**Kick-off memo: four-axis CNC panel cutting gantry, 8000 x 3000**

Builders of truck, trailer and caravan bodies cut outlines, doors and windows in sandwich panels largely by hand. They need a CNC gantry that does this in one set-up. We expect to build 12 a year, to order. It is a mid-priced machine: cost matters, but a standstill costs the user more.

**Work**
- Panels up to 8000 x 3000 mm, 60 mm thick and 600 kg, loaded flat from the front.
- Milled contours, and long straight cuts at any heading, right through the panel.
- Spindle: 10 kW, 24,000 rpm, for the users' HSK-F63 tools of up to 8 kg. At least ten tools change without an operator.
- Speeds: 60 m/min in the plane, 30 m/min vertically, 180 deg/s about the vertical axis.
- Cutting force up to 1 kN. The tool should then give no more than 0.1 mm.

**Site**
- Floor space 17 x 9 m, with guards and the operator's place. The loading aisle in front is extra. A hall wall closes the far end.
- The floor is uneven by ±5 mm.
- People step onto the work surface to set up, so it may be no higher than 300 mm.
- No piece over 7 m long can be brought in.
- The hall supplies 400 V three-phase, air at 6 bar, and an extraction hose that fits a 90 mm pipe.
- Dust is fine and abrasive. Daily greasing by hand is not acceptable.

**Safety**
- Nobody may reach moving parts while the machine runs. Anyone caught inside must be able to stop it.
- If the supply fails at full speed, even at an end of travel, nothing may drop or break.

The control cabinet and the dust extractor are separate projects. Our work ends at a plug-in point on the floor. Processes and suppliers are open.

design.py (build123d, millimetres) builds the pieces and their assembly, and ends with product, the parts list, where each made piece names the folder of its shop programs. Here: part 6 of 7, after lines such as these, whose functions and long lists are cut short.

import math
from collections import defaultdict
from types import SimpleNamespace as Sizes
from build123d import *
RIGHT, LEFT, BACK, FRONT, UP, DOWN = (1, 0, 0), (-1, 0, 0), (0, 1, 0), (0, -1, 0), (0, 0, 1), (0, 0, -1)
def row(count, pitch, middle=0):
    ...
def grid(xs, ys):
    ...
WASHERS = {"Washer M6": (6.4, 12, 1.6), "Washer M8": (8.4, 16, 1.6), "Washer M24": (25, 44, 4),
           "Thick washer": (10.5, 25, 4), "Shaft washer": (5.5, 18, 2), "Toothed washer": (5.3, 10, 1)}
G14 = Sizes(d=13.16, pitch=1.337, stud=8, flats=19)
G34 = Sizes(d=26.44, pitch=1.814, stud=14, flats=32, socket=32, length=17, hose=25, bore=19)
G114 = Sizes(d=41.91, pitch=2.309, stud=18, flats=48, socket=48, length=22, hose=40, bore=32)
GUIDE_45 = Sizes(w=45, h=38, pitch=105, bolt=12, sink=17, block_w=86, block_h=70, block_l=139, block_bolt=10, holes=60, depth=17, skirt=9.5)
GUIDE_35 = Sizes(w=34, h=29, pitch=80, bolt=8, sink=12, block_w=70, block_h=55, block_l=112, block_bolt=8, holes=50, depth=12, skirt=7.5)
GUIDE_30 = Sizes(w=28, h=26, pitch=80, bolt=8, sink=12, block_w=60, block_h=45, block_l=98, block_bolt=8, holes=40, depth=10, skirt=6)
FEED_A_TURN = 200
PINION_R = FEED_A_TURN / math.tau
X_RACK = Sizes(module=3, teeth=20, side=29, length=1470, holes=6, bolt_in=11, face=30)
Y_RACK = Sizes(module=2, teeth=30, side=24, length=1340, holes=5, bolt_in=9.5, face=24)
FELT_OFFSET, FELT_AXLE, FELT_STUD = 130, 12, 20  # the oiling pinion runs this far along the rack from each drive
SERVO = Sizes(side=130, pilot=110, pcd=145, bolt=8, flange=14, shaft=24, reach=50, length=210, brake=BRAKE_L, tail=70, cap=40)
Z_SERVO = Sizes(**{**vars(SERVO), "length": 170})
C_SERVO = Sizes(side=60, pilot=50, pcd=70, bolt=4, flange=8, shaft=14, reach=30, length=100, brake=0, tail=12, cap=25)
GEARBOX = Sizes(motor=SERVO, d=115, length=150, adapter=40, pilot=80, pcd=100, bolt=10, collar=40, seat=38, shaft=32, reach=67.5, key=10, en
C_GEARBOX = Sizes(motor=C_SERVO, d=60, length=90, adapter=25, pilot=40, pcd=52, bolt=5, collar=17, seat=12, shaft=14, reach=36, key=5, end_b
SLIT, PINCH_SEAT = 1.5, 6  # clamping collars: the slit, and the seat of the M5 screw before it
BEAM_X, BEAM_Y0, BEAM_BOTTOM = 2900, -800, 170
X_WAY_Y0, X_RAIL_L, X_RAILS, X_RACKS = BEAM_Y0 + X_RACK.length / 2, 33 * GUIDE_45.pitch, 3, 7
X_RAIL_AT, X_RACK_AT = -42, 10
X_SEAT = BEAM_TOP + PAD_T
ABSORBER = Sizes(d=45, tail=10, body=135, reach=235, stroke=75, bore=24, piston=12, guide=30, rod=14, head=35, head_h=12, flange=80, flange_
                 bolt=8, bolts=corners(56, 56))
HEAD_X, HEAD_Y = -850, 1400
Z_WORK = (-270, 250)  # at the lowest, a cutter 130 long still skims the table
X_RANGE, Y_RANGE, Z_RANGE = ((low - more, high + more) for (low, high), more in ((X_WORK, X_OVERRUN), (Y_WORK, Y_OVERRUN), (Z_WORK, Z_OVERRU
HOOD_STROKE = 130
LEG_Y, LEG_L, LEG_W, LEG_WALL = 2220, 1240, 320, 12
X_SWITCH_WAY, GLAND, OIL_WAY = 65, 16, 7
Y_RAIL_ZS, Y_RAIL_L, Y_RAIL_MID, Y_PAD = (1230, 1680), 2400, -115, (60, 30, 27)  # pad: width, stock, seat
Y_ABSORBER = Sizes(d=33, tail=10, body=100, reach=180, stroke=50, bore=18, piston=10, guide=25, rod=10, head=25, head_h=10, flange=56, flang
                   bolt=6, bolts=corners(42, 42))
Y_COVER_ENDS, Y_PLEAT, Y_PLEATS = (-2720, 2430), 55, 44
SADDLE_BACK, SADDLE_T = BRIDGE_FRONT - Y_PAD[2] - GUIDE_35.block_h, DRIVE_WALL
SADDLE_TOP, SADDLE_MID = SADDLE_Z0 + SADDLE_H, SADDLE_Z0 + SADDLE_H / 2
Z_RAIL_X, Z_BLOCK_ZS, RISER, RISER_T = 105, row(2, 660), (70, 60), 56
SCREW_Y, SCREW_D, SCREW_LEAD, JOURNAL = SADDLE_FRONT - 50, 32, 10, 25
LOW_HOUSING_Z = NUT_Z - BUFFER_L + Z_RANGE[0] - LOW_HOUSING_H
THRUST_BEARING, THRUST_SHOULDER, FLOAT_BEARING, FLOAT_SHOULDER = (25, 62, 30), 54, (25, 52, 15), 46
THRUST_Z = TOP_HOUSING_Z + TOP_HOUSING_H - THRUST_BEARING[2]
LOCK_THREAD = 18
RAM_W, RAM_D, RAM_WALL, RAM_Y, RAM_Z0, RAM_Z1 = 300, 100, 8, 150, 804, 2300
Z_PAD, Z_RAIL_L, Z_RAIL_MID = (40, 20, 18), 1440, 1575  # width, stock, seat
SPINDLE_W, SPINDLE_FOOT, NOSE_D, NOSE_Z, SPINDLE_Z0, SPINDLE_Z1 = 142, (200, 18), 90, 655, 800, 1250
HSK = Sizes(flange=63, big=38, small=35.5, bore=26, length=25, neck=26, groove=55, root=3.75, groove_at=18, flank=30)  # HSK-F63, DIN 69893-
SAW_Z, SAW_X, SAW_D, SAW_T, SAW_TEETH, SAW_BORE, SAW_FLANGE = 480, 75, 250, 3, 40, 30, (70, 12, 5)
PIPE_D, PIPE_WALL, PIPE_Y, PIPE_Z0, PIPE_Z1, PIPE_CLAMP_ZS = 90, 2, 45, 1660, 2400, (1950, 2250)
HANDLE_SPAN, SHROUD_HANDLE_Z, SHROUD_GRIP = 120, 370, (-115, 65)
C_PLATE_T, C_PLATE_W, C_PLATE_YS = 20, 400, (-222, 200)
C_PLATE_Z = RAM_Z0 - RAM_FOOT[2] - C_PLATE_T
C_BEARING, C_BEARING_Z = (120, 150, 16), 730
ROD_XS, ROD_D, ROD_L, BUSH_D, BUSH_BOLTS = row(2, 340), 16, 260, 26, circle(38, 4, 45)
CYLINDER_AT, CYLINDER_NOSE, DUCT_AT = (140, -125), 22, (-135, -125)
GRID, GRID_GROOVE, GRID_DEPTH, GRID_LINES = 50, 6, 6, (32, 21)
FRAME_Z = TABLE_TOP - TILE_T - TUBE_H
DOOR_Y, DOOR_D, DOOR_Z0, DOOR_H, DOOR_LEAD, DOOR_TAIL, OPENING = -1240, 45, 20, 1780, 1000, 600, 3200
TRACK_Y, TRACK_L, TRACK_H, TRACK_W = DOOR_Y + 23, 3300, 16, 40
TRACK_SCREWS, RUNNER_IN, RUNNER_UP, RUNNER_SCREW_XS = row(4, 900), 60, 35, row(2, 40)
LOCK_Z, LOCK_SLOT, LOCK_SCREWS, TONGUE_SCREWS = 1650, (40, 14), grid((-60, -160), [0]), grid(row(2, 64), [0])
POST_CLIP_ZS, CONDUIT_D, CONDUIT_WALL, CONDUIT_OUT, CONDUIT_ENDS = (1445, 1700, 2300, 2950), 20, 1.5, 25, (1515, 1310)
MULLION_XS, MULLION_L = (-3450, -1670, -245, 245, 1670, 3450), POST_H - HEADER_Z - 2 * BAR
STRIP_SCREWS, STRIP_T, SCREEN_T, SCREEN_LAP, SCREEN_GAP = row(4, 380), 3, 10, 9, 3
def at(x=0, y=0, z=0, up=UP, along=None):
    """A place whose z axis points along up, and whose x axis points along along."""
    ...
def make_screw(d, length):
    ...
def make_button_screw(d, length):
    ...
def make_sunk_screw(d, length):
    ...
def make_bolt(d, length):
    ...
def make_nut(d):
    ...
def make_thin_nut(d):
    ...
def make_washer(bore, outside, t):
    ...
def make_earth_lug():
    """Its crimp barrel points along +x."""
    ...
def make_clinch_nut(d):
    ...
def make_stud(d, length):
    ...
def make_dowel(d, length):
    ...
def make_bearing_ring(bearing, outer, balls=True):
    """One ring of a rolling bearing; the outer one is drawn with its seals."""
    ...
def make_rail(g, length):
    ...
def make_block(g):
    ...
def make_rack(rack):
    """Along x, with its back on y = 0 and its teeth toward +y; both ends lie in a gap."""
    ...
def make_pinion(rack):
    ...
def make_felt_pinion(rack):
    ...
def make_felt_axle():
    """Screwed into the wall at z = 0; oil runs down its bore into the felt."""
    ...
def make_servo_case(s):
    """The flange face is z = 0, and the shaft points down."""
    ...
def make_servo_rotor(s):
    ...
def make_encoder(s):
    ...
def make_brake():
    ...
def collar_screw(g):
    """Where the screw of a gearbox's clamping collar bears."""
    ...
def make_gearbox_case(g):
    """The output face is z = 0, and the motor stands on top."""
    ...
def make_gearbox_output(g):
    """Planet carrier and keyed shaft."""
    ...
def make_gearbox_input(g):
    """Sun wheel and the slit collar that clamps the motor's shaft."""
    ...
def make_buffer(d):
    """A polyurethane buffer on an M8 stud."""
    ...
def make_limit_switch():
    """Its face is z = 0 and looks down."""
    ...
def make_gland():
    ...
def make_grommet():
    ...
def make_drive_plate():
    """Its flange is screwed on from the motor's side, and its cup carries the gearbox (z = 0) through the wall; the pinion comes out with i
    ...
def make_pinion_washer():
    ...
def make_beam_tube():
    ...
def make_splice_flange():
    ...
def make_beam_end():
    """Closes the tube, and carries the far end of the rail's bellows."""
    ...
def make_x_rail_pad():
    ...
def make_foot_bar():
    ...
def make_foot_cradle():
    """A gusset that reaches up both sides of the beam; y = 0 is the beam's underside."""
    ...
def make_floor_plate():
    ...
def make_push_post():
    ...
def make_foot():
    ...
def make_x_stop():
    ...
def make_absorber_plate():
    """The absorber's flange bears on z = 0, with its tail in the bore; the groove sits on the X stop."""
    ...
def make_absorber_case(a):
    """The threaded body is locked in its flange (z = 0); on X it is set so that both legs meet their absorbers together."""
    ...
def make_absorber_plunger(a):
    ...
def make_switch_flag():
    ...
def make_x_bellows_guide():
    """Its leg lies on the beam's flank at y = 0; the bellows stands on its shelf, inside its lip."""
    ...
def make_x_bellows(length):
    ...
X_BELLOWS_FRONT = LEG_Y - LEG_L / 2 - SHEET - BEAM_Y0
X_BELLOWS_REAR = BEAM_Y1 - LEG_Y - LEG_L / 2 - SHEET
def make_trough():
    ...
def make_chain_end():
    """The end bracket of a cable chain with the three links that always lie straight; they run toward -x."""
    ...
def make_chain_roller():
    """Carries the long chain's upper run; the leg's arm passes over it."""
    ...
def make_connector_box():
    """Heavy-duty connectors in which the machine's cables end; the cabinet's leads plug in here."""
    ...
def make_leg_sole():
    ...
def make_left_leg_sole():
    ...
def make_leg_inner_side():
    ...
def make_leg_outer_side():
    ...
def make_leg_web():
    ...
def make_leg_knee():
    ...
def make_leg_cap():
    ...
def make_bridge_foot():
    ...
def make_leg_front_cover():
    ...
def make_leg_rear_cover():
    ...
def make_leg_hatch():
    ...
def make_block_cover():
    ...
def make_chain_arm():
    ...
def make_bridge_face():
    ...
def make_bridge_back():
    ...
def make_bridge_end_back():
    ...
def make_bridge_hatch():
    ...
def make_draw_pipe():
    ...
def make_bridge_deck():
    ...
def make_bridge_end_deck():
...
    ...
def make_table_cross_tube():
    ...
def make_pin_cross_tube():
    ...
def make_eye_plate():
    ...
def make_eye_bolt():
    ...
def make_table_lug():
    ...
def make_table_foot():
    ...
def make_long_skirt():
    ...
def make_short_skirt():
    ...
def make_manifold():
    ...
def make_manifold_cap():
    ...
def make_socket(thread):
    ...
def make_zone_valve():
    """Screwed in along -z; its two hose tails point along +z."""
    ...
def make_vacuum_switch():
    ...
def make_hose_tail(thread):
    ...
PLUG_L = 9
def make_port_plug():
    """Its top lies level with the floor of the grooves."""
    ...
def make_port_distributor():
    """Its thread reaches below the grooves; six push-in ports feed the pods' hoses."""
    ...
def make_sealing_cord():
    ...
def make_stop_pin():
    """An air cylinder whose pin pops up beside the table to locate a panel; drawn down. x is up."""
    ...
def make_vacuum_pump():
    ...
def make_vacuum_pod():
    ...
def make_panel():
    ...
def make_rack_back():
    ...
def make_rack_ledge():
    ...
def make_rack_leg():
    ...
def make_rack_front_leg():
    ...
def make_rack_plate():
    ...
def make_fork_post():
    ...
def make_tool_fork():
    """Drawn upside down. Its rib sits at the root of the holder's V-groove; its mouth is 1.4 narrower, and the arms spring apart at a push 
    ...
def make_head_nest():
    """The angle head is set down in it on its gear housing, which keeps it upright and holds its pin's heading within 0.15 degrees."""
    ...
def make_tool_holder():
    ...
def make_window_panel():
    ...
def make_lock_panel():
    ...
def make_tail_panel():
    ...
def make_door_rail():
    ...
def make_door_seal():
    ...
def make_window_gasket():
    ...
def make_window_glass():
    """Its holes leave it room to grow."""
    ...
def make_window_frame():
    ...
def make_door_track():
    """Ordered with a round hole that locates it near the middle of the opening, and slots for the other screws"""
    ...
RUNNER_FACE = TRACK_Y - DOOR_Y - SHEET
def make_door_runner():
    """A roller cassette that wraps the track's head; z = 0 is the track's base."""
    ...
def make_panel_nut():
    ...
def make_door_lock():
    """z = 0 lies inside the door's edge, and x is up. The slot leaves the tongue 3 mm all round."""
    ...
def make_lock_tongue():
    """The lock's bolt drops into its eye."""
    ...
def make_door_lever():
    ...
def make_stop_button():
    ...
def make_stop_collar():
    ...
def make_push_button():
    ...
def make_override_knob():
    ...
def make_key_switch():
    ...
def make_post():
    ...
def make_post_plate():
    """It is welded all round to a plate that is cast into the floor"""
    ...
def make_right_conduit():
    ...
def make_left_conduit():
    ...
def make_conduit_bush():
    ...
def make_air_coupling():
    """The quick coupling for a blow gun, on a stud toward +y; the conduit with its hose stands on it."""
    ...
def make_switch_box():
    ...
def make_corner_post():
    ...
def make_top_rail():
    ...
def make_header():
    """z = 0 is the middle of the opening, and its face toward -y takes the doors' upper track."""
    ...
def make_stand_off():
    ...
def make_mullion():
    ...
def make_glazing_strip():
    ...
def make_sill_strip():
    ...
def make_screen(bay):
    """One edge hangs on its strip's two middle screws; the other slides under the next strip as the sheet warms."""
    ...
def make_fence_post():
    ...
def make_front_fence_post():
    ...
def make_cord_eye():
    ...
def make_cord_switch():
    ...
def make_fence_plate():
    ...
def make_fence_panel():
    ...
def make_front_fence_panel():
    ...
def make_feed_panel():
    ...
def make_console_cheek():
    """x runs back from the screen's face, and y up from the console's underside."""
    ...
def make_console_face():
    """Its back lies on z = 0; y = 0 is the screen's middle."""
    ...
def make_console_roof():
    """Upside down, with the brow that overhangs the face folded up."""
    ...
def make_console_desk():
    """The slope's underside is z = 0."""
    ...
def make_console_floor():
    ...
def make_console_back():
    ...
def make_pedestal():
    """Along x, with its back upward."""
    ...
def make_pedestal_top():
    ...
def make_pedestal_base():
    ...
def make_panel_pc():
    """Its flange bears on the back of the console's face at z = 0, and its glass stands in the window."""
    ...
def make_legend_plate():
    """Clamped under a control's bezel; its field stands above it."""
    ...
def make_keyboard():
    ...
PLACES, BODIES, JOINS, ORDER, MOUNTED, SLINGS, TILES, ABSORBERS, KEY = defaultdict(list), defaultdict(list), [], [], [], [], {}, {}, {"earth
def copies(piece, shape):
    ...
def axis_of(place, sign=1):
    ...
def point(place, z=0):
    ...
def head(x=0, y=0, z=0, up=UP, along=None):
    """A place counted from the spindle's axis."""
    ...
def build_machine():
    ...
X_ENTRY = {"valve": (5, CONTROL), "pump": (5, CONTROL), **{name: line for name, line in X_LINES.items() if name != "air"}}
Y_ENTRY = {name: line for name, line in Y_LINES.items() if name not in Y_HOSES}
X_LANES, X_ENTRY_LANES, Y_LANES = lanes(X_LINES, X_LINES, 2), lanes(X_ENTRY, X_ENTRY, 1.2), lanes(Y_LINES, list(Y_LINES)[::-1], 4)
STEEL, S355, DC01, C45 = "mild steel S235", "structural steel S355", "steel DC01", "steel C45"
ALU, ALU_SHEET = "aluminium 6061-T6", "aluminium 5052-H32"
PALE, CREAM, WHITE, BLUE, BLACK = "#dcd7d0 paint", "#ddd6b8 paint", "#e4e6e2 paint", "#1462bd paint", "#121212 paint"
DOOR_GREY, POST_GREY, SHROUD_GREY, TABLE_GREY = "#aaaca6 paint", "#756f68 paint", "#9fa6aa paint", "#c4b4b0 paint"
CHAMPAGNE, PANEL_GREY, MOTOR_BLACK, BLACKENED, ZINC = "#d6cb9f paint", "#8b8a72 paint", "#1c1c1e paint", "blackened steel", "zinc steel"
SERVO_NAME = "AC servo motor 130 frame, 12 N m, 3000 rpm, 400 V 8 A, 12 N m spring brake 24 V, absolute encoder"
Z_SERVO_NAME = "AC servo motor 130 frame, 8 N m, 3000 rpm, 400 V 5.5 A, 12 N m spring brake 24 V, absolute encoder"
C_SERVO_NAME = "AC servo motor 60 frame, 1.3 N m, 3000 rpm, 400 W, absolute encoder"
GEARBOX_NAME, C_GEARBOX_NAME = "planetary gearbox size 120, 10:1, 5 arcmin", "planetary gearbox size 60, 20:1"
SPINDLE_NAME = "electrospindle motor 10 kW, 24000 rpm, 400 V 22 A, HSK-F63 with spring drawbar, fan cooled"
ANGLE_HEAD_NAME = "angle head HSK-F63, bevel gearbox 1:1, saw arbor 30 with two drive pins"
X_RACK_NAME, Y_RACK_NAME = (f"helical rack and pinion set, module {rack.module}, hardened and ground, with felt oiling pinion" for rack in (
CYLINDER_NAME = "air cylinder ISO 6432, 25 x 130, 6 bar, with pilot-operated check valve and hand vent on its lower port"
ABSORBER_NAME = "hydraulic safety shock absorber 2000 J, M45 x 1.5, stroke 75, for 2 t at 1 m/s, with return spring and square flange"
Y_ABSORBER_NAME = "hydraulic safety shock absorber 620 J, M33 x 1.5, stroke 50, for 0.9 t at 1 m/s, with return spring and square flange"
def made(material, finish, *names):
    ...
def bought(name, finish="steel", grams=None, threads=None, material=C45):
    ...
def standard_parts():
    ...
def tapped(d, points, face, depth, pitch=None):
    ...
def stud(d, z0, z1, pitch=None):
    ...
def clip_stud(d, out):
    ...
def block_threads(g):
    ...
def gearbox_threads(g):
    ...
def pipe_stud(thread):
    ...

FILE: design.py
def weld_socket(name, thread):
    return bought(f"weld socket {name}, EN 10241", TABLE_GREY, threads=tapped(thread.d, [(0, 0)], at(z=thread.length), thread.length, thread.pitch), material=STEEL)


def pinch_threads(places):
    return [thread for place in places for thread in tapped(5, [(0, 0)], place * Pos(0, 0, -PINCH_SEAT - SLIT / 2), 11)]


def bellows(name, grams):
    return bought(name + ", coated fabric", "#141414 fabric", grams, material="fabric")


def panel_part(name, finish, stem=40):
    return bought(name, finish, 60, stud(22, 0, -stem, 1), "PA6")


def screen(bay):
    width = MULLION_XS[bay + 1] - MULLION_XS[bay] - SCREEN_GAP
    return bought(f"multiwall polycarbonate sheet 10 mm, {width} wide", "clear", round(1.7e-3 * width * MULLION_L), material="PC")


def hinge(name, on, place):
    return {"name": name, "type": "hinge", "on": on, "moves": name, "at": point(place), "axis": axis_of(place)}


def slide(name, on, moves, where, axis, travel, **more):
    return {"name": name, "type": "slide", "on": on, "moves": moves, "at": where, "axis": axis, "range": travel, **more}


def geared(name):
    """The rotor of a servo follows its gearbox's output."""
    drive, box = KEY[name], C_GEARBOX if name == "C" else GEARBOX
    return {"follows": f"{name} rotor", "drive": f"{name} pinion", "ratio": box.ratio, "between": [drive.sun, drive.output], "unit": True}


def racked(name, axis, rack, sign):
    """A drive's pinion and its felt pinion both roll in the rack."""
    return [{"follows": f"{name} {body}", "drive": axis, "ratio": sign * 360 / FEED_A_TURN, "between": [wheel, rack], "unit": True}
            for body, wheel in (("pinion", KEY[name].pinion), ("felt", KEY[name].felt))]


def rack_force(newton_metres):
    return round(newton_metres * GEARBOX.ratio * 0.9 / PINION_R * 1000)


if __name__ == "__main__":
    build_machine()
    assembly = Compound(children=[
        *copies("Beam tube", make_beam_tube()),  # Beam tube
        *copies("Bridge face", make_bridge_face()),  # Bridge face
        *copies("Bridge back", make_bridge_back()),  # Bridge back
        *copies("Bridge end back", make_bridge_end_back()),  # Bridge end back
        *copies("Bridge deck", make_bridge_deck()),  # Bridge deck
        *copies("Bridge end deck", make_bridge_end_deck()),  # Bridge end deck
        *copies("Bridge box deck", make_bridge_box_deck()),  # Bridge box deck
        *copies("Bridge rib", make_bridge_rib()),  # Bridge rib
        *copies("Bridge end", make_bridge_end()),  # Bridge end
        *copies("Splice flange", make_splice_flange()),  # Splice flange
        *copies("Beam end", make_beam_end()),  # Beam end
        *copies("X rail pad", make_x_rail_pad()),  # X rail pad
        *copies("X stop", make_x_stop()),  # X stop
        *copies("Absorber plate", make_absorber_plate()),  # Absorber plate
        *copies("Switch flag", make_switch_flag()),  # Switch flag
        *copies("X bellows guide", make_x_bellows_guide()),  # X bellows guide
        *copies("Foot bar", make_foot_bar()),  # Foot bar
        *copies("Foot cradle", make_foot_cradle()),  # Foot cradle
        *copies("Floor plate", make_floor_plate()),  # Floor plate
        *copies("Foot", make_foot()),  # Foot
        *copies("Push post", make_push_post()),  # Push post
        *copies("Leg sole", make_leg_sole()),  # Leg sole
        *copies("Left leg sole", make_left_leg_sole()),  # Left leg sole
        *copies("Leg web", make_leg_web()),  # Leg web
        *copies("Leg inner side", make_leg_inner_side()),  # Leg inner side
        *copies("Leg outer side", make_leg_outer_side()),  # Leg outer side
        *copies("Leg cap", make_leg_cap()),  # Leg cap
        *copies("Leg knee", make_leg_knee()),  # Leg knee
        *copies("Chain arm", make_chain_arm()),  # Chain arm
        *copies("Bridge foot", make_bridge_foot()),  # Bridge foot
        *copies("Y rail pad", make_y_rail_pad()),  # Y rail pad
        *copies("Y rack pad", make_y_rack_pad()),  # Y rack pad
        *copies("Y stop", make_y_stop()),  # Y stop
        *copies("Bellows wall", make_bellows_wall()),  # Bellows wall
        *copies("Y bellows hanger", make_y_bellows_hanger()),  # Y bellows hanger
        *copies("Y bellows ledge", make_y_bellows_ledge()),  # Y bellows ledge
        *copies("Draw pipe", make_draw_pipe()),  # Draw pipe
        *copies("Cord lug", make_cord_lug()),  # Cord lug
        *copies("Pump shelf", make_pump_shelf()),  # Pump shelf
        *copies("Saddle plate", make_saddle_plate()),  # Saddle plate
        *copies("Z riser", make_z_riser()),  # Z riser
        *copies("Saddle cheek", make_saddle_cheek()),  # Saddle cheek
        *copies("Saddle shelf", make_saddle_shelf()),  # Saddle shelf
        *copies("Push lug", make_push_lug()),  # Push lug
        *copies("Cover lug", make_cover_lug()),  # Cover lug
        *copies("Leg front cover", make_leg_front_cover()),  # Leg front cover
        *copies("Leg rear cover", make_leg_rear_cover()),  # Leg rear cover
        *copies("Leg hatch", make_leg_hatch()),  # Leg hatch
        *copies("Block cover", make_block_cover()),  # Block cover
        *copies("Bridge hatch", make_bridge_hatch()),  # Bridge hatch
        *copies("Left end cover", make_left_end_cover()),  # Left end cover
        *copies("Right end cover", make_right_end_cover()),  # Right end cover
        *copies("Bridge box", make_bridge_box()),  # Bridge box
        *copies("Bridge box end", make_bridge_box_end()),  # Bridge box end
        *copies("Bridge box lid", make_bridge_box_lid()),  # Bridge box lid
        *copies("Box gasket", make_box_gasket()),  # Box gasket
        *copies("Trough", make_trough()),  # Trough
        *copies("Long skirt", make_long_skirt()),  # Long skirt
        *copies("Short skirt", make_short_skirt()),  # Short skirt
        *copies("Drive cover half", make_drive_cover_half()),  # Drive cover half
        *copies("Drive cover front", make_drive_cover_front()),  # Drive cover front
        *copies("Drive plate", make_drive_plate()),  # Drive plate
        *copies("Pinion washer", make_pinion_washer()),  # Pinion washer
        *copies("Top housing", make_top_housing()),  # Top housing
        *copies("Low housing", make_low_housing()),  # Low housing
        *copies("Bearing cap", make_bearing_cap()),  # Bearing cap
        *copies("Nut block", make_nut_block()),  # Nut block
        *copies("Z motor plate", make_z_motor_plate()),  # Z motor plate
        *copies("C hub", make_c_hub()),  # C hub
        *copies("C keeper", make_c_keeper()),  # C keeper
        *copies("C driver", make_c_driver()),  # C driver
        *copies("Saw flange", make_saw_flange()),  # Saw flange
        *copies("Ram tube", make_ram_tube()),  # Ram tube
        *copies("Ram foot", make_ram_foot()),  # Ram foot
        *copies("Ram lid", make_ram_lid()),  # Ram lid
        *copies("Z rail pad", make_z_rail_pad()),  # Z rail pad
        *copies("Nut pad", make_nut_pad()),  # Nut pad
        *copies("Spindle pad", make_spindle_pad()),  # Spindle pad
        *copies("Shroud tab", make_shroud_tab()),  # Shroud tab
        *copies("C plate", make_c_plate()),  # C plate
        *copies("C ring", make_c_ring()),  # C ring
        *copies("C motor plate", make_c_motor_plate()),  # C motor plate
        *copies("Belt guard", make_belt_guard()),  # Belt guard
        *copies("Dust pipe", make_dust_pipe()),  # Dust pipe
        *copies("Duct sleeve", make_duct_sleeve()),  # Duct sleeve
        *copies("Duct flange", make_duct_flange()),  # Duct flange
        *copies("Hood tray", make_hood_tray()),  # Hood tray
        *copies("Hood spigot", make_hood_spigot()),  # Hood spigot
        *copies("Right conduit", make_right_conduit()),  # Right conduit
        *copies("Left conduit", make_left_conduit()),  # Left conduit
        *copies("Shroud", make_shroud()),  # Shroud
        *copies("Shroud left side", make_shroud_left_side()),  # Shroud left side
        *copies("Shroud right side", make_shroud_right_side()),  # Shroud right side
        *copies("Shroud lid", make_shroud_lid()),  # Shroud lid
        *copies("Grid tile", make_grid_tile()),  # Grid tile
        *copies("Pin tile", make_pin_tile()),  # Pin tile
        *copies("Table end tube", make_table_end_tube()),  # Table end tube
        *copies("Table side tube", make_table_side_tube()),  # Table side tube
        *copies("Table pin tube", make_table_pin_tube()),  # Table pin tube
        *copies("Table cross tube", make_table_cross_tube()),  # Table cross tube
        *copies("Pin cross tube", make_pin_cross_tube()),  # Pin cross tube
        *copies("Eye plate", make_eye_plate()),  # Eye plate
        *copies("Table lug", make_table_lug()),  # Table lug
        *copies("Manifold", make_manifold()),  # Manifold
        *copies("Manifold cap", make_manifold_cap()),  # Manifold cap
        *copies("Rack back", make_rack_back()),  # Rack back
        *copies("Rack ledge", make_rack_ledge()),  # Rack ledge
        *copies("Rack leg", make_rack_leg()),  # Rack leg
        *copies("Rack front leg", make_rack_front_leg()),  # Rack front leg
        *copies("Rack plate", make_rack_plate()),  # Rack plate
        *copies("Tool fork", make_tool_fork()),  # Tool fork
        *copies("Fork post", make_fork_post()),  # Fork post
        *copies("Head nest", make_head_nest()),  # Head nest
        *copies("Window panel", make_window_panel()),  # Window panel
        *copies("Lock panel", make_lock_panel()),  # Lock panel
        *copies("Tail panel", make_tail_panel()),  # Tail panel
        *copies("Window gasket", make_window_gasket()),  # Window gasket
        *copies("Window frame", make_window_frame()),  # Window frame
        *copies("Door rail", make_door_rail()),  # Door rail
        *copies("Post", make_post()),  # Post
        *copies("Post plate", make_post_plate()),  # Post plate
        *copies("Corner post", make_corner_post()),  # Corner post
        *copies("Header", make_header()),  # Header
        *copies("Top rail", make_top_rail()),  # Top rail
        *copies("Stand off", make_stand_off()),  # Stand off
        *copies("Mullion", make_mullion()),  # Mullion
        *copies("Fence post", make_fence_post()),  # Fence post
        *copies("Front fence post", make_front_fence_post()),  # Front fence post
        *copies("Fence plate", make_fence_plate()),  # Fence plate
        *copies("Glazing strip", make_glazing_strip()),  # Glazing strip
        *copies("Sill strip", make_sill_strip()),  # Sill strip
        *copies("Fence panel", make_fence_panel()),  # Fence panel
        *copies("Feed panel", make_feed_panel()),  # Feed panel
        *copies("Front fence panel", make_front_fence_panel()),  # Front fence panel
        *copies("Console cheek", make_console_cheek()),  # Console cheek
        *copies("Console desk", make_console_desk()),  # Console desk
        *copies("Console roof", make_console_roof()),  # Console roof
        *copies("Console floor", make_console_floor()),  # Console floor
        *copies("Console face", make_console_face()),  # Console face
        *copies("Console back", make_console_back()),  # Console back
        *copies("Pedestal", make_pedestal()),  # Pedestal
        *copies("Pedestal top", make_pedestal_top()),  # Pedestal top
        *copies("Pedestal base", make_pedestal_base()),  # Pedestal base
        *copies("IO board", make_io_board()),  # IO board
        *copies("X rail", make_rail(GUIDE_45, X_RAIL_L)),  # X rail
        *copies("X block", make_block(GUIDE_45)),  # X block
        *copies("Y rail", make_rail(GUIDE_35, Y_RAIL_L)),  # Y rail
        *copies("Y block", make_block(GUIDE_35)),  # Y block
        *copies("Z rail", make_rail(GUIDE_30, Z_RAIL_L)),  # Z rail
        *copies("Z block", make_block(GUIDE_30)),  # Z block
        *copies("X rack", make_rack(X_RACK)),  # X rack
        *copies("X pinion", make_pinion(X_RACK)),  # X pinion
        *copies("Y rack", make_rack(Y_RACK)),  # Y rack
        *copies("Y pinion", make_pinion(Y_RACK)),  # Y pinion
        *copies("X felt pinion", make_felt_pinion(X_RACK)),  # X felt pinion
        *copies("X felt axle", make_felt_axle()),  # X felt axle
        *copies("Y felt pinion", make_felt_pinion(Y_RACK)),  # Y felt pinion
        *copies("Y felt axle", make_felt_axle()),  # Y felt axle
        *copies("Servo case", make_servo_case(SERVO)),  # Servo case
        *copies("Servo rotor", make_servo_rotor(SERVO)),  # Servo rotor
        *copies("Servo brake", make_brake()),  # Servo brake
        *copies("Servo encoder", make_encoder(SERVO)),  # Servo encoder
        *copies("Z servo case", make_servo_case(Z_SERVO)),  # Z servo case
        *copies("Z servo rotor", make_servo_rotor(Z_SERVO)),  # Z servo rotor
        *copies("Z servo brake", make_brake()),  # Z servo brake
        *copies("Z servo encoder", make_encoder(Z_SERVO)),  # Z servo encoder
        *copies("C servo case", make_servo_case(C_SERVO)),  # C servo case
        *copies("C servo rotor", make_servo_rotor(C_SERVO)),  # C servo rotor
        *copies("C servo encoder", make_encoder(C_SERVO)),  # C servo encoder
        *copies("Gearbox case", make_gearbox_case(GEARBOX)),  # Gearbox case
        *copies("Gearbox output", make_gearbox_output(GEARBOX)),  # Gearbox output
        *copies("Gearbox input", make_gearbox_input(GEARBOX)),  # Gearbox input
        *copies("C gearbox case", make_gearbox_case(C_GEARBOX)),  # C gearbox case
        *copies("C gearbox output", make_gearbox_output(C_GEARBOX)),  # C gearbox output
        *copies("C gearbox input", make_gearbox_input(C_GEARBOX)),  # C gearbox input
        *copies("Ball screw", make_ball_screw()),  # Ball screw
        *copies("Ball nut", make_ball_nut()),  # Ball nut
        *copies("Thrust bearing outer", make_bearing_ring(THRUST_BEARING, True)),  # Thrust bearing outer
        *copies("Thrust bearing inner", make_bearing_ring(THRUST_BEARING, False)),  # Thrust bearing inner
        *copies("Float bearing outer", make_bearing_ring(FLOAT_BEARING, True, balls=False)),  # Float bearing outer
        *copies("Float bearing inner", make_bearing_ring(FLOAT_BEARING, False, balls=False)),  # Float bearing inner
        *copies("C bearing outer", make_bearing_ring(C_BEARING, True)),  # C bearing outer
        *copies("C bearing inner", make_bearing_ring(C_BEARING, False)),  # C bearing inner
        *copies("Lock nut", make_lock_nut()),  # Lock nut
        *copies("Coupling", make_coupling()),  # Coupling
        *copies("Absorber case", make_absorber_case(ABSORBER)),  # Absorber case
        *copies("Absorber plunger", make_absorber_plunger(ABSORBER)),  # Absorber plunger
        *copies("Y absorber case", make_absorber_case(Y_ABSORBER)),  # Y absorber case
        *copies("Y absorber plunger", make_absorber_plunger(Y_ABSORBER)),  # Y absorber plunger
        *copies("Buffer", make_buffer(40)),  # Buffer
        *copies("Z buffer", make_buffer(25)),  # Z buffer
        *copies("Limit switch", make_limit_switch()),  # Limit switch
        *copies("Spindle case", make_spindle_case()),  # Spindle case
        *copies("Spindle shaft", make_spindle_shaft()),  # Spindle shaft
        *copies("Tool gripper", make_tool_gripper()),  # Tool gripper
        *copies("Angle head case", make_angle_head_case()),  # Angle head case
        *copies("Angle head shank", make_angle_head_shank()),  # Angle head shank
        *copies("Angle head arbor", make_angle_head_arbor()),  # Angle head arbor
        *copies("Saw blade", make_saw_blade()),  # Saw blade
        *copies("C pulley", make_c_pulley()),  # C pulley
        *copies("C belt", make_c_belt()),  # C belt
        *copies("Hood rod", make_hood_rod()),  # Hood rod
        *copies("Hood bush", make_hood_bush()),  # Hood bush
        *copies("Hood cylinder", make_hood_cylinder()),  # Hood cylinder
        *copies("Hood piston", make_hood_piston()),  # Hood piston
        *copies("Hood curtain", make_hood_curtain()),  # Hood curtain
        *copies("Hood gaiter", make_hood_gaiter()),  # Hood gaiter
        *copies("Pipe clamp", make_pipe_clip(PIPE_D, RAM_Y - RAM_D / 2 - PIPE_Y, 8)),  # Pipe clamp
        *copies("Conduit clip", make_pipe_clip(CONDUIT_D, CONDUIT_OUT, 6)),  # Conduit clip
        *copies("Loop fitting", make_loop_fitting()),  # Loop fitting
        *copies("Loop elbow", make_loop_elbow()),  # Loop elbow
        *copies("Chain end", make_chain_end()),  # Chain end

        *copies("Handle", make_handle()),  # Handle
        *copies("X front bellows", make_x_bellows(X_BELLOWS_FRONT)),  # X front bellows
        *copies("X rear bellows", make_x_bellows(X_BELLOWS_REAR)),  # X rear bellows
        *copies("Y left bellows", make_y_bellows(SADDLE_ENDS[0] - Y_COVER_ENDS[0], 11)),  # Y left bellows
        *copies("Y right bellows", make_y_bellows(Y_COVER_ENDS[1] - SADDLE_ENDS[1])),  # Y right bellows
        *copies("Connector box", make_connector_box()),  # Connector box
        *copies("Terminal rail", make_terminal_rail()),  # Terminal rail
        *copies("Plug bar", make_plug_bar()),  # Plug bar
        *copies("Way grommet", make_way_grommet()),  # Way grommet
        *copies("Grommet", make_grommet()),  # Grommet
        *copies("X cable entry", make_cable_entry(X_ENTRY, X_ENTRY_LANES)),  # X cable entry
        *copies("Y cable entry", make_cable_entry(Y_ENTRY, Y_LANES)),  # Y cable entry
        *copies("Oil divider", make_oil_divider()),  # Oil divider
        *copies("Chain roller", make_chain_roller()),  # Chain roller
        *copies("Switch nut", make_thin_nut(12)),  # Switch nut
        *copies("Rod nut", make_thin_nut(10)),  # Rod nut
        *copies("Earth lug", make_earth_lug()),  # Earth lug
        *copies("Thick washer", make_washer(*WASHERS["Thick washer"])),  # Thick washer
        *copies("Shaft washer", make_washer(*WASHERS["Shaft washer"])),  # Shaft washer
        *copies("Toothed washer", make_washer(*WASHERS["Toothed washer"])),  # Toothed washer
        *copies("Valve socket", make_socket(G34)),  # Valve socket
        *copies("Pump socket", make_socket(G114)),  # Pump socket
        *copies("Pump tail", make_hose_tail(G114)),  # Pump tail
        *copies("Port plug", make_port_plug()),  # Port plug
        *copies("Port distributor", make_port_distributor()),  # Port distributor
        *copies("Sealing cord", make_sealing_cord()),  # Sealing cord
        *copies("Door lock", make_door_lock()),  # Door lock
        *copies("Lock tongue", make_lock_tongue()),  # Lock tongue
        *copies("Pedestal grommet", make_grommet()),  # Pedestal grommet
        *copies("Gland", make_gland()),  # Gland
        *copies("Conduit bush", make_conduit_bush()),  # Conduit bush
        *copies("Air coupling", make_air_coupling()),  # Air coupling
        *copies("Standoff", make_standoff()),  # Standoff
        *copies("Lube pump", make_lube_pump()),  # Lube pump
        *copies("Hood valve", make_hood_valve()),  # Hood valve
        *copies("Zone valve", make_zone_valve()),  # Zone valve
        *copies("Vacuum switch", make_vacuum_switch()),  # Vacuum switch
        *copies("Hose tail", make_hose_tail(G34)),  # Hose tail
        *copies("Vacuum pump", make_vacuum_pump()),  # Vacuum pump
        *copies("Stop pin", make_stop_pin()),  # Stop pin
        *copies("Table foot", make_table_foot()),  # Table foot
        *copies("Eye bolt", make_eye_bolt()),  # Eye bolt
        *copies("Tool holder", make_tool_holder()),  # Tool holder
        *copies("Vacuum pod", make_vacuum_pod()),  # Vacuum pod
        *copies("Panel", make_panel()),  # Panel
        *copies("Window glass", make_window_glass()),  # Window glass
        *copies("Door seal", make_door_seal()),  # Door seal
        *copies("Door track", make_door_track()),  # Door track
        *copies("Door runner", make_door_runner()),  # Door runner
        *copies("Door lever", make_door_lever()),  # Door lever
        *copies("Stop button", make_stop_button()),  # Stop button
        *copies("Stop collar", make_stop_collar()),  # Stop collar
        *copies("Legend plate", make_legend_plate()),  # Legend plate
        *copies("Cord switch", make_cord_switch()),  # Cord switch
        *copies("Cord eye", make_cord_eye()),  # Cord eye
        *copies("Black button", make_push_button()),  # Black button
        *copies("White button", make_push_button()),  # White button
        *copies("Amber button", make_push_button()),  # Amber button
        *copies("Override knob", make_override_knob()),  # Override knob
        *copies("Key switch", make_key_switch()),  # Key switch
        *copies("Panel nut", make_panel_nut()),  # Panel nut
        *copies("Panel PC", make_panel_pc()),  # Panel PC
        *copies("Keyboard", make_keyboard()),  # Keyboard
        *copies("Switch box", make_switch_box()),  # Switch box
        *copies("Side screen", make_screen(0)),  # Side screen
        *copies("Narrow screen", make_screen(2)),  # Narrow screen
        *copies("Wide screen", make_screen(1)),  # Wide screen
        *copies("Bolt M8x40", make_bolt(8, 40)),  # Bolt M8x40
        *copies("Bolt M16x55", make_bolt(16, 55)),  # Bolt M16x55
        *copies("Bolt M24x90", make_bolt(24, 90)),  # Bolt M24x90
        *copies("Button screw M5x8", make_button_screw(5, 8)),  # Button screw M5x8
        *copies("Button screw M5x12", make_button_screw(5, 12)),  # Button screw M5x12
        *copies("Button screw M5x16", make_button_screw(5, 16)),  # Button screw M5x16
        *copies("Button screw M5x20", make_button_screw(5, 20)),  # Button screw M5x20
        *copies("Button screw M6x12", make_button_screw(6, 12)),  # Button screw M6x12
        *copies("Button screw M6x16", make_button_screw(6, 16)),  # Button screw M6x16
        *copies("Clinch nut M5", make_clinch_nut(5)),  # Clinch nut M5
        *copies("Dowel 16x50", make_dowel(16, 50)),  # Dowel 16x50
        *copies("Nut M5", make_nut(5)),  # Nut M5
        *copies("Nut M8", make_nut(8)),  # Nut M8
        *copies("Nut M16", make_nut(16)),  # Nut M16
        *copies("Nut M20", make_nut(20)),  # Nut M20
        *copies("Nut M24", make_nut(24)),  # Nut M24
        *copies("Screw M3x8", make_screw(3, 8)),  # Screw M3x8
        *copies("Screw M4x16", make_screw(4, 16)),  # Screw M4x16
        *copies("Screw M5x12", make_screw(5, 12)),  # Screw M5x12
        *copies("Screw M5x16", make_screw(5, 16)),  # Screw M5x16
        *copies("Screw M5x35", make_screw(5, 35)),  # Screw M5x35
        *copies("Screw M6x12", make_screw(6, 12)),  # Screw M6x12
        *copies("Screw M6x16", make_screw(6, 16)),  # Screw M6x16
        *copies("Screw M6x20", make_screw(6, 20)),  # Screw M6x20
        *copies("Screw M6x25", make_screw(6, 25)),  # Screw M6x25
        *copies("Screw M6x30", make_screw(6, 30)),  # Screw M6x30
        *copies("Screw M8x12", make_screw(8, 12)),  # Screw M8x12
        *copies("Screw M8x16", make_screw(8, 16)),  # Screw M8x16
        *copies("Screw M8x20", make_screw(8, 20)),  # Screw M8x20
        *copies("Screw M8x25", make_screw(8, 25)),  # Screw M8x25
        *copies("Screw M8x30", make_screw(8, 30)),  # Screw M8x30
        *copies("Screw M8x35", make_screw(8, 35)),  # Screw M8x35
        *copies("Screw M8x90", make_screw(8, 90)),  # Screw M8x90
        *copies("Screw M10x35", make_screw(10, 35)),  # Screw M10x35
        *copies("Screw M10x40", make_screw(10, 40)),  # Screw M10x40
        *copies("Screw M10x45", make_screw(10, 45)),  # Screw M10x45
        *copies("Screw M10x110", make_screw(10, 110)),  # Screw M10x110
        *copies("Screw M12x40", make_screw(12, 40)),  # Screw M12x40
        *copies("Screw M16x60", make_screw(16, 60)),  # Screw M16x60
        *copies("Screw M20x55", make_screw(20, 55)),  # Screw M20x55
        *copies("Stud M5x16", make_stud(5, 16)),  # Stud M5x16
        *copies("Stud M5x20", make_stud(5, 20)),  # Stud M5x20
        *copies("Sunk screw M8x20", make_sunk_screw(8, 20)),  # Sunk screw M8x20
        *copies("Sunk screw M8x25", make_sunk_screw(8, 25)),  # Sunk screw M8x25
        *copies("Washer M6", make_washer(*WASHERS["Washer M6"])),  # Washer M6
        *copies("Washer M8", make_washer(*WASHERS["Washer M8"])),  # Washer M8
        *copies("Washer M24", make_washer(*WASHERS["Washer M24"])),  # Washer M24
    ])

    # Each absorber, and the piece that strikes it
    struck = [(a, KEY["sole", side]) for (side, _), a in ABSORBERS.items()] + [(KEY["y absorber", end], cheek) for end, cheek in zip((-1, 1), KEY["cheeks"])]

    product = {
        "name": "Four-axis CNC panel cutting gantry 8000 x 3000",
        "yearly": 12,
        "pieces": {
            **made(S355, PALE, "Beam tube", "Bridge face", "Bridge back", "Bridge deck", "Bridge end deck", "Bridge box deck", "Bridge rib",
                   "Bridge end", "Bridge end back"),
            **made(STEEL, PALE, "Splice flange", "Beam end", "X rail pad", "X stop", "Switch flag", "Foot bar", "Foot cradle", "Floor plate", "Foot",
                   "Leg sole", "Leg web", "Leg inner side", "Leg outer side", "Leg cap", "Leg knee", "Chain arm", "Bridge foot", "Y rail pad",
                   "Y rack pad", "Y stop", "Bellows wall", "Push post", "Left leg sole", "Y bellows hanger", "Y bellows ledge", "Draw pipe", "Pump shelf",
                   "Cord lug"),
            **made(DC01, PALE, "X bellows guide"),
            **made(STEEL, BLACKENED, "Absorber plate"),
            **made(STEEL, CREAM, "Saddle plate", "Z riser", "Saddle cheek", "Saddle shelf", "Push lug", "Cover lug"),
            **made(DC01, WHITE, "Leg front cover", "Leg rear cover", "Leg hatch", "Left end cover", "Right end cover", "Bridge box", "Bridge box end",
                   "Bridge box lid", "Trough", "Long skirt", "Short skirt", "Fence panel", "Feed panel", "Front fence panel", "Block cover", "Bridge hatch"),
            **made(DC01, POST_GREY, "Drive cover half", "Drive cover front", "Glazing strip", "Sill strip"),
            **made(C45, BLACKENED, "Drive plate", "Pinion washer", "Top housing", "Low housing", "Bearing cap", "Nut block", "Z motor plate", "C hub",
                   "C keeper", "C driver", "Saw flange", "Head nest"),
            **made(S355, BLUE, "Ram tube"),
            **made(STEEL, BLUE, "Ram foot", "Ram lid", "Z rail pad", "Nut pad", "Spindle pad", "Shroud tab"),
            **made(ALU, "aluminium", "C plate", "C ring", "C motor plate", "Right conduit", "Left conduit"),
            **made(STEEL, ZINC, "Dust pipe", "Duct sleeve", "Duct flange", "Hood tray", "Hood spigot"),
            **made("ABS", "#8f9293 plastic", "Shroud"),
            **made(DC01, SHROUD_GREY, "Shroud left side", "Shroud right side", "Shroud lid"),
            **made("phenolic laminate", "#6a4630 plastic", "Grid tile", "Pin tile"),
            **made("PETG", "black plastic", "Belt guard"),
            **made(STEEL, TABLE_GREY, "Table end tube", "Table side tube", "Table pin tube", "Table cross tube", "Eye plate", "Table lug", "Manifold",
                   "Manifold cap", "Pin cross tube"),
            **made(STEEL, WHITE, "Rack back", "Rack ledge", "Rack leg", "Rack front leg", "Rack plate", "Fork post"),
            **made("acetal (POM)", "white plastic", "Tool fork"),
            **made(DC01, DOOR_GREY, "Window panel", "Lock panel", "Tail panel", "Window frame"),
            **made(STEEL, DOOR_GREY, "Door rail"),
            **made("foam", "black rubber", "Box gasket"),
            **made("rubber EPDM", "black rubber", "Window gasket"),
            **made(STEEL, POST_GREY, "Post", "Post plate", "Corner post", "Header", "Top rail", "Stand off", "Mullion", "Fence post", "Front fence post",
                   "Fence plate"),
            **made(ALU_SHEET, CHAMPAGNE, "Console cheek", "Console desk", "Console roof", "Console floor"),
            **made(ALU_SHEET, PANEL_GREY, "Console face", "Console back"),
            **made(STEEL, BLACK, "Pedestal", "Pedestal top", "Pedestal base"),
            **made("FR4", "green plastic", "IO board"),
            "X rail": bought("profile rail linear guide size 45, preloaded"),
            "X block": bought("profile rail linear guide size 45, preloaded", threads=block_threads(GUIDE_45)),
            "Y rail": bought("profile rail linear guide size 35, preloaded"),
            "Y block": bought("profile rail linear guide size 35, preloaded", threads=block_threads(GUIDE_35)),
            "Z rail": bought("profile rail linear guide size 30, preloaded"),
            "Z block": bought("profile rail linear guide size 30, preloaded", threads=block_threads(GUIDE_30)),
            "X rack": bought(X_RACK_NAME),
            "X pinion": bought(X_RACK_NAME),
            "X felt pinion": bought(X_RACK_NAME, "#b8442c fabric", material="felt"),
            "X felt axle": bought(X_RACK_NAME, threads=stud(10, FELT_STUD, 0)),
            "Y rack": bought(Y_RACK_NAME),
            "Y pinion": bought(Y_RACK_NAME),
            "Y felt pinion": bought(Y_RACK_NAME, "#b8442c fabric", material="felt"),
            "Y felt axle": bought(Y_RACK_NAME, threads=stud(10, FELT_STUD, 0)),
            "Servo case": bought(SERVO_NAME, MOTOR_BLACK, 9500),
            "Servo rotor": bought(SERVO_NAME, grams=4200),
            "Servo brake": bought(SERVO_NAME, grams=1800),
            "Servo encoder": bought(SERVO_NAME, MOTOR_BLACK, 600),
            "Z servo case": bought(Z_SERVO_NAME, MOTOR_BLACK, 7200),
            "Z servo rotor": bought(Z_SERVO_NAME, grams=3400),
            "Z servo brake": bought(Z_SERVO_NAME, grams=1800),
            "Z servo encoder": bought(Z_SERVO_NAME, MOTOR_BLACK, 600),
            "C servo case": bought(C_SERVO_NAME, MOTOR_BLACK, 900),
            "C servo rotor": bought(C_SERVO_NAME, grams=400),
            "C servo encoder": bought(C_SERVO_NAME, MOTOR_BLACK, 120),
            "Gearbox case": bought(GEARBOX_NAME, "aluminium", 5500, gearbox_threads(GEARBOX)),
            "Gearbox output": bought(GEARBOX_NAME, grams=2200, threads=tapped(GEARBOX.end_bolt, [(0, 0)], at(z=-GEARBOX.reach, up=DOWN), 20)),
            "Gearbox input": bought(GEARBOX_NAME, grams=900, threads=pinch_threads([collar_screw(GEARBOX)])),
            "C gearbox case": bought(C_GEARBOX_NAME, "aluminium", 750, gearbox_threads(C_GEARBOX)),
            "C gearbox output": bought(C_GEARBOX_NAME, grams=260, threads=tapped(C_GEARBOX.end_bolt, [(0, 0)], at(z=-C_GEARBOX.reach, up=DOWN), 20)),
            "C gearbox input": bought(C_GEARBOX_NAME, grams=110, threads=pinch_threads([collar_screw(C_GEARBOX)])),
            "Ball screw": bought("ball screw 32 x 10 with preloaded nut and lubricator, ends machined", threads=[
                thread for z in (-LOCK_THREAD, LOCK_NUT_Z - LOW_HOUSING_Z) for thread in stud(JOURNAL, z, z + LOCK_THREAD, 1.5)]),
            "Ball nut": bought("ball screw 32 x 10 with preloaded nut and lubricator, ends machined"),
            "Thrust bearing outer": bought("paired angular contact ball bearing 25 x 62 x 30, 60 degrees"),
            "Thrust bearing inner": bought("paired angular contact ball bearing 25 x 62 x 30, 60 degrees"),
            "Float bearing outer": bought("cylindrical roller bearing NU205, 25 x 52 x 15"),
            "Float bearing inner": bought("cylindrical roller bearing NU205, 25 x 52 x 15"),
            "C bearing outer": bought("four-point thin-section ball bearing 120 x 150 x 16, sealed"),
            "C bearing inner": bought("four-point thin-section ball bearing 120 x 150 x 16, sealed"),
            "Lock nut": bought("self-locking bearing nut M25 x 1.5", BLACKENED, threads=tapped(JOURNAL, [(0, 0)], at(z=15), 15, 1.5)),
            "Coupling": bought("metal bellows coupling 20/24, 30 N m, with clamping hubs", "aluminium", 450, pinch_threads(COUPLING_SCREWS)),
            "Absorber case": bought(ABSORBER_NAME, BLACKENED, 1750),
            "Absorber plunger": bought(ABSORBER_NAME, "chrome", 270),
            "Y absorber case": bought(Y_ABSORBER_NAME, BLACKENED, 720),
            "Y absorber plunger": bought(Y_ABSORBER_NAME, "chrome", 110),
            "Buffer": bought("polyurethane buffer 40 x 35, M8", "#d08a20 plastic", 60, stud(8, 0, -12), "TPU"),
            "Z buffer": bought("polyurethane buffer 25 x 35, M8", "#d08a20 plastic", 30, stud(8, 0, -12), "TPU"),
            "Limit switch": bought("inductive proximity switch M12, 4 mm range, 24 V, normally closed", "chrome", 35, stud(12, 60, 0, 1)),
            "Spindle case": bought(SPINDLE_NAME, "aluminium", 21000),
            "Spindle shaft": bought(SPINDLE_NAME, grams=9000, threads=tapped(12, [(0, 0)], at(z=HSK.length + 1, up=DOWN), 20)),
            "Tool gripper": bought("HSK-F63 tool clamp: spring clip of the drawbar", threads=stud(12, HSK.length + 1, HSK.length + 16)),
            "Angle head case": bought(ANGLE_HEAD_NAME, "#55534a paint", 3000),
            "Angle head shank": bought(ANGLE_HEAD_NAME),
            "Angle head arbor": bought(ANGLE_HEAD_NAME, threads=tapped(8, [(0, 0)], at(z=ARBOR_END), 23)),
            "Saw blade": bought("carbide-tipped circular saw blade 250 x 3 x 30, 40 teeth, pin holes 2/7/42"),
            "C pulley": bought("timing pulley 24-8M-20 with flanges, keyed bore 14"),
            "C belt": bought("timing belt HTD 720-8M-20", "black rubber", 80, material="rubber CR"),
            "Hood rod": bought("hardened and ground linear shaft 16 x 260, end tapped M8", "chrome", threads=tapped(8, [(0, 0)], at(up=DOWN), 20)),
            "Hood bush": bought("flanged linear ball bushing 16, double length", grams=180),
            "Hood cylinder": bought(CYLINDER_NAME, "aluminium", 350, stud(CYLINDER_NOSE, 0, -C_PLATE_T, 1.5)),
            "Hood piston": bought(CYLINDER_NAME, "chrome", 140, stud(10, *ROD_THREAD, 1.25)),
            "Hood curtain": bought("strip curtain, soft clear PVC 2 mm", "clear", material="PVC"),
            "Hood gaiter": bellows("pleated gaiter 394 x 380, stroke 130", 350),
            "Pipe clamp": bought("pipe clip 90 with M8 stud", ZINC, 160, clip_stud(8, RAM_Y - RAM_D / 2 - PIPE_Y)),
            "Conduit clip": bought("pipe clip 20 with M6 stud", ZINC, 40, clip_stud(6, CONDUIT_OUT)),
            "Loop fitting": bought("flanged fitting for flexible conduit 64", "black plastic", material="PA6"),
            "Loop elbow": bought("flanged elbow for flexible conduit 64", "black plastic", material="PA6"),
            "Chain end": bought("cable chain 190 x 40 with separators: end bracket and fixed links", "black plastic", material="PA6-GF30"),
            "Handle": bought("bow handle 120, M5", "black plastic", threads=tapped(5, grid(row(2, HANDLE_SPAN), [0]), at(up=DOWN), 12), material="PA6-GF30"),
            "X front bellows": bellows("pleated way cover 290 x 220, front", 9000),
            "X rear bellows": bellows("pleated way cover 290 x 220, rear", 9000),
            "Y left bellows": bellows("pleated way cover 765 x 200, left", 6000),
            "Y right bellows": bellows("pleated way cover 765 x 200, right", 6000),
            "Connector box": bought("floor box with heavy-duty connectors, 400 V 63 A and signal", DOOR_GREY, 9000),
            "Terminal rail": bought("48 terminal blocks 500 V 41 A, with screen clamps, on a top-hat rail", "grey plastic", 1800, material="PA6 V0"),
            "Plug bar": bought("six screened M23 through-couplers, 12 poles, on a bar", ZINC, 1100),
            "X cable entry": bought(f"split cable entry frame with {len(X_ENTRY)} grommets", "black plastic", material="PA6 V0"),
            "Y cable entry": bought(f"split cable entry frame with {len(Y_ENTRY)} grommets", "black plastic", material="PA6 V0"),
            "Way grommet": bought("membrane grommet 110 for seven cables", "grey rubber", material="rubber EPDM"),
            "Grommet": bought("rubber grommet 50, bore 45", "black rubber", material="rubber NBR"),
            "Oil divider": bought("progressive oil divider, 9 outlets", ZINC, 500),
            "Chain roller": bought("support roller on a stand for a cable chain", ZINC, 4500),
            "Switch nut": {"bought": "ISO4035 M12x1"},
            "Rod nut": {"bought": "ISO4035 M10x1.25"},
            "Earth lug": bought("ring cable lug 16 mm2 for M8, tinned copper", ZINC, 9, material="copper"),
            "Thick washer": bought("hardened washer DIN 7349, 10.5 x 25 x 4", BLACKENED),
            "Shaft washer": bought("washer DIN 440, 5.5 x 18 x 2", ZINC),
            "Toothed washer": bought("toothed lock washer DIN 6798, 5.3 x 10", ZINC),
            "Valve socket": weld_socket("G3/4", G34),
            "Pump socket": weld_socket("G1 1/4", G114),
            "Pump tail": bought("hose tail G1 1/4 x 40", "brass", 260, pipe_stud(G114), "brass CW617N"),
            "Port plug": bought("socket plug G3/4", "black plastic", 5, stud(G34.d, 0, -PLUG_L, G34.pitch), "PA6"),
            "Port distributor": bought("vacuum distributor G3/4 with six push-in ports", "black plastic", 80, stud(G34.d, -GRID_DEPTH, -GRID_DEPTH - PLUG_L, G34.pitch), "PA6"),
            "Sealing cord": bought("closed-cell EPDM foam sealing cord 6 x 8", "black rubber", 6, material="foam"),
            "Door lock": bought("guard-locking safety switch 24 V 6 W, 2500 N, with escape release", "#c8281e plastic", 500, tapped(5, LOCK_SCREWS, at(), 12), "PA6-GF30"),
            "Lock tongue": bought("actuator for a guard lock", BLACKENED, threads=tapped(5, TONGUE_SCREWS, at(), 8)),
            "Pedestal grommet": bought("rubber grommet 50 for a conduit of 45", "black rubber", material="rubber EPDM"),
            "Gland": bought("cable gland M16 x 1.5", "grey plastic", 8, stud(GLAND, 0, -10, 1.5), "PA6"),
            "Conduit bush": bought("rubber grommet 17 for the end of a conduit", "grey rubber", material="rubber EPDM"),
            "Air coupling": bought("quick air coupling DN 7.2, 12 bar, with M6 wall stud", "chrome", 110, clip_stud(6, CONDUIT_OUT)),
            "Standoff": {"bought": "STANDOFF M3x10"},
            "Lube pump": bought("automatic lubrication pump 24 V 20 W with seven outlets and a clear tank", "#c9a23a plastic", 2800, material="PA6"),
            "Hood valve": bought("5/2 solenoid air valve 24 V 2 W", "aluminium", 350),
            "Zone valve": bought("3/2 vacuum zone valve G3/4, normally open, solenoid 24 V 8 W", "aluminium", 1200, pipe_stud(G34)),
            "Vacuum switch": bought("vacuum switch G1/4, 24 V, two channels, set to 0.5 bar below the air", "chrome", 120, pipe_stud(G14)),
            "Hose tail": bought("hose tail G3/4 x 25", "brass", 110, pipe_stud(G34), "brass CW617N"),
            "Vacuum pump": bought("dry vane vacuum pump 100 m3/h, 400 V 3 kW, with filter and non-return valve", "#4a4e52 paint", 130000),
            "Stop pin": bought("pop-up locating pin, air cylinder with spring return, stroke 140", BLACKENED, 1300),
            "Table foot": bought("levelling foot M20, 140 across, with two holes in its base", ZINC, threads=stud(20, FRAME_Z + 35, 45)),
            "Eye bolt": bought("lifting eye bolt DIN 580 M16", BLACKENED, threads=stud(16, 0, -27)),
            "Tool holder": bought("collet chuck HSK-F63 ER32 with router cutter"),
            "Vacuum pod": bought("vacuum pod 240 x 240 x 100, sucks on both faces, with hose port and top seal", "black plastic", 2500, material="PA6"),
            "Panel": {**bought("sandwich panel 2000 x 3600 x 40, the workpiece", "#f3f1e4 plastic", 52000, material="PVC"), "prop": True},
            "Window glass": bought("polycarbonate safety pane 6 mm, dark tinted", "#3a3633 plastic", material="PC"),
            "Door seal": bought("self-adhesive EPDM strip 40 x 3", "black rubber", material="rubber EPDM"),
            "Door track": bought("sliding door linear guide: track, roller cassettes and end stops", "aluminium", material=ALU),
            "Door runner": bought("sliding door linear guide: track, roller cassettes and end stops", ZINC, 450, tapped(6, grid(RUNNER_SCREW_XS, [DOOR_Z0 + RUNNER_UP]), at(0, -RUNNER_FACE, 0, FRONT), 2 * RUNNER_FACE)),
            "Door lever": panel_part("fixed lever grip with M22 stem", "black plastic", 30),
            "Stop button": panel_part("emergency stop button 22 mm, two break contacts, 24 V", "#d0281c plastic"),
            "Stop collar": bought("yellow collar 60 for a stop button", "#f0b818 plastic", material="PC"),
            "Legend plate": bought("legend plate 28 x 46 for a 22 mm control", "#c9ccce plastic", material="PC"),
            "Cord switch": bought("two-way pull-cord emergency stop switch 24 V, two break contacts, latching, with reset button", "#f0b818 plastic", 450, material="PA6-GF30"),
            "Cord eye": bought("eye screw M5 for a pull cord", ZINC, threads=stud(5, 0, -8)),
            "Black button": panel_part("push button 22 mm, 24 V, black", "black plastic"),
            "White button": panel_part("push button 22 mm, 24 V, white", "#e4f2ff plastic"),
            "Amber button": panel_part("push button 22 mm, 24 V, amber", "#f5a818 plastic"),
            "Override knob": panel_part("override rotary switch 22 mm, 24 V", "black plastic"),
            "Key switch": panel_part("key switch 22 mm, 24 V", "black plastic"),
            "Panel nut": bought("ring nut M22 x 1", "black plastic", 4, tapped(22, [(0, 0)], at(z=6), 6, 1), "PA6"),
            "Panel PC": bought("15 inch open-frame panel PC for rear mounting, 24 V 60 W", "#b9cdf5 plastic", 4200, material="ABS"),
            "Keyboard": bought("industrial USB keyboard", "black plastic", 900, material="ABS"),
            "Switch box": bought("enclosed lockable maintenance switch 24 V 10 A", "#e6e8ee plastic", 900, material="PC V0"),
            "Side screen": screen(0),
            "Narrow screen": screen(2),
            "Wide screen": screen(1),
            **standard_parts(),
        },
        "bodies": dict(BODIES),
        "joins": JOINS,
        "joints": [
            slide("X", "frame", "bridge", [BEAM_X + X_RAIL_AT, LEG_Y, X_SEAT + GUIDE_45.h], BACK, X_RANGE, after={"Z": Z_WORK[1]}),
            slide("Y", "bridge", "saddle", [HEAD_X, SADDLE_BACK + GUIDE_35.block_h - GUIDE_35.h, Y_RAIL_ZS[0]], RIGHT, Y_RANGE, after={"Z": Z_WORK[1]}),
            slide("Z", "saddle", "ram", [HEAD_X + Z_RAIL_X, RAM_BACK + Z_PAD[2] + GUIDE_30.h, SADDLE_MID], UP, Z_RANGE),
            {**hinge("C", "ram", head(z=C_BEARING_Z)), "moves": "C ring", "after": {"Z": 100}},
            hinge("spindle", "ram", head(z=SPINDLE_Z0)),
            hinge("saw", "C ring", head(z=SAW_Z, up=RIGHT)),
            slide("hood", "ram", "hood", point(head(ROD_XS[1], 0, C_PLATE_Z)), DOWN, (0, HOOD_STROKE)),
            *[hinge(f"{name} {shaft}", on, KEY[name].place) for name, on in (("X right", "bridge"), ("X left", "bridge"), ("Y", "saddle"), ("C", "ram")) for shaft in ("pinion", "rotor")],
            *[hinge(f"{name} felt", on, KEY[name].felt_place) for name, on in (("X right", "bridge"), ("X left", "bridge"), ("Y", "saddle"))],
            hinge("Z screw", "saddle", at(HEAD_X, SCREW_Y, THRUST_Z)),
            # The tracks' own end stops limit the doors; shut, the lock holds the left door's tongue.
            slide("right door", "frame", "right door", [OPENING / 2 + RUNNER_IN, TRACK_Y, TRACK_H], LEFT, (0, OPENING / 2 - 2)),
            slide("left door", "frame", "left door", [-OPENING / 2 - RUNNER_IN, TRACK_Y, TRACK_H], RIGHT, (0, OPENING / 2 - 2)),
            # Each absorber has its own return spring, and its own stop at the end of its stroke.
            *[slide(a.name, a.on, a.name, a.mouth, a.inward, (0, a.stroke)) for a, _ in struck],
        ],
        "followers": [{"joint": a.name, "between": [a.plunger, striker], "toward": -1} for a, striker in struck],
        "stops": [
            *[{"joint": "X", "at": stop, "between": [KEY["sole", 1], ABSORBERS[1, end].plunger]} for stop, end in zip(X_RANGE, (-1, 1))],
            *[{"joint": a.name, "at": stop, "between": [a.plunger, a.case]} for a, _ in struck for stop in (0, a.stroke)],
            *[{"joint": "Y", "at": stop, "between": [cheek, KEY["y absorber", end].plunger]} for stop, cheek, end in zip(Y_RANGE, KEY["cheeks"], (-1, 1))],
            *[{"joint": "Z", "at": stop, "between": pair} for stop, pair in zip(Z_RANGE, KEY["Z"].stops)],
        ],
        "couples": [
            *racked("X right", "X", KEY["x rack", 1], 1), *racked("X left", "X", KEY["x rack", -1], -1), *racked("Y", "Y", KEY["y rack"], 1),
            {"follows": "Z screw", "drive": "Z", "ratio": -360 / SCREW_LEAD, "between": [KEY["Z"].screw, KEY["Z"].nut], "unit": True},
            {"follows": "C pinion", "drive": "C", "between": [KEY["C"].pulley, KEY["C"].ring], "belt": KEY["C"].belt},
            *[geared(name) for name in ("X right", "X left", "Y", "C")],
            {"follows": "saw", "drive": "spindle", "ratio": 1, "between": [KEY["saw"].arbor, KEY["saw"].shank], "unit": True},
        ],

        "drives": [
            {"joint": "X", "by": [KEY["X right"].case, KEY["X right"].rotor], "rated": 2 * rack_force(12), "peak": 2 * rack_force(24), "speed": 1000, "brake": True},
            {"joint": "Y", "by": [KEY["Y"].case, KEY["Y"].rotor], "rated": rack_force(12), "peak": rack_force(24), "speed": 1000, "brake": True},
            {"joint": "Z", "by": [KEY["Z"].case, KEY["Z"].rotor], "rated": 4500, "peak": 11000, "speed": 500, "brake": True},
            {"joint": "C", "by": [KEY["C"].case, KEY["C"].rotor], "rated": 70, "peak": 130, "speed": 180},
            # With the saw fitted, the control holds the spindle to 6000 rpm (79 m/s), and Z above the table.
            {"joint": "spindle", "by": KEY["spindle"], "rated": 8, "peak": 10, "speed": 144000},
            {"joint": "hood", "by": KEY["hood"], "rated": 240, "peak": 290, "speed": 200},
        ],
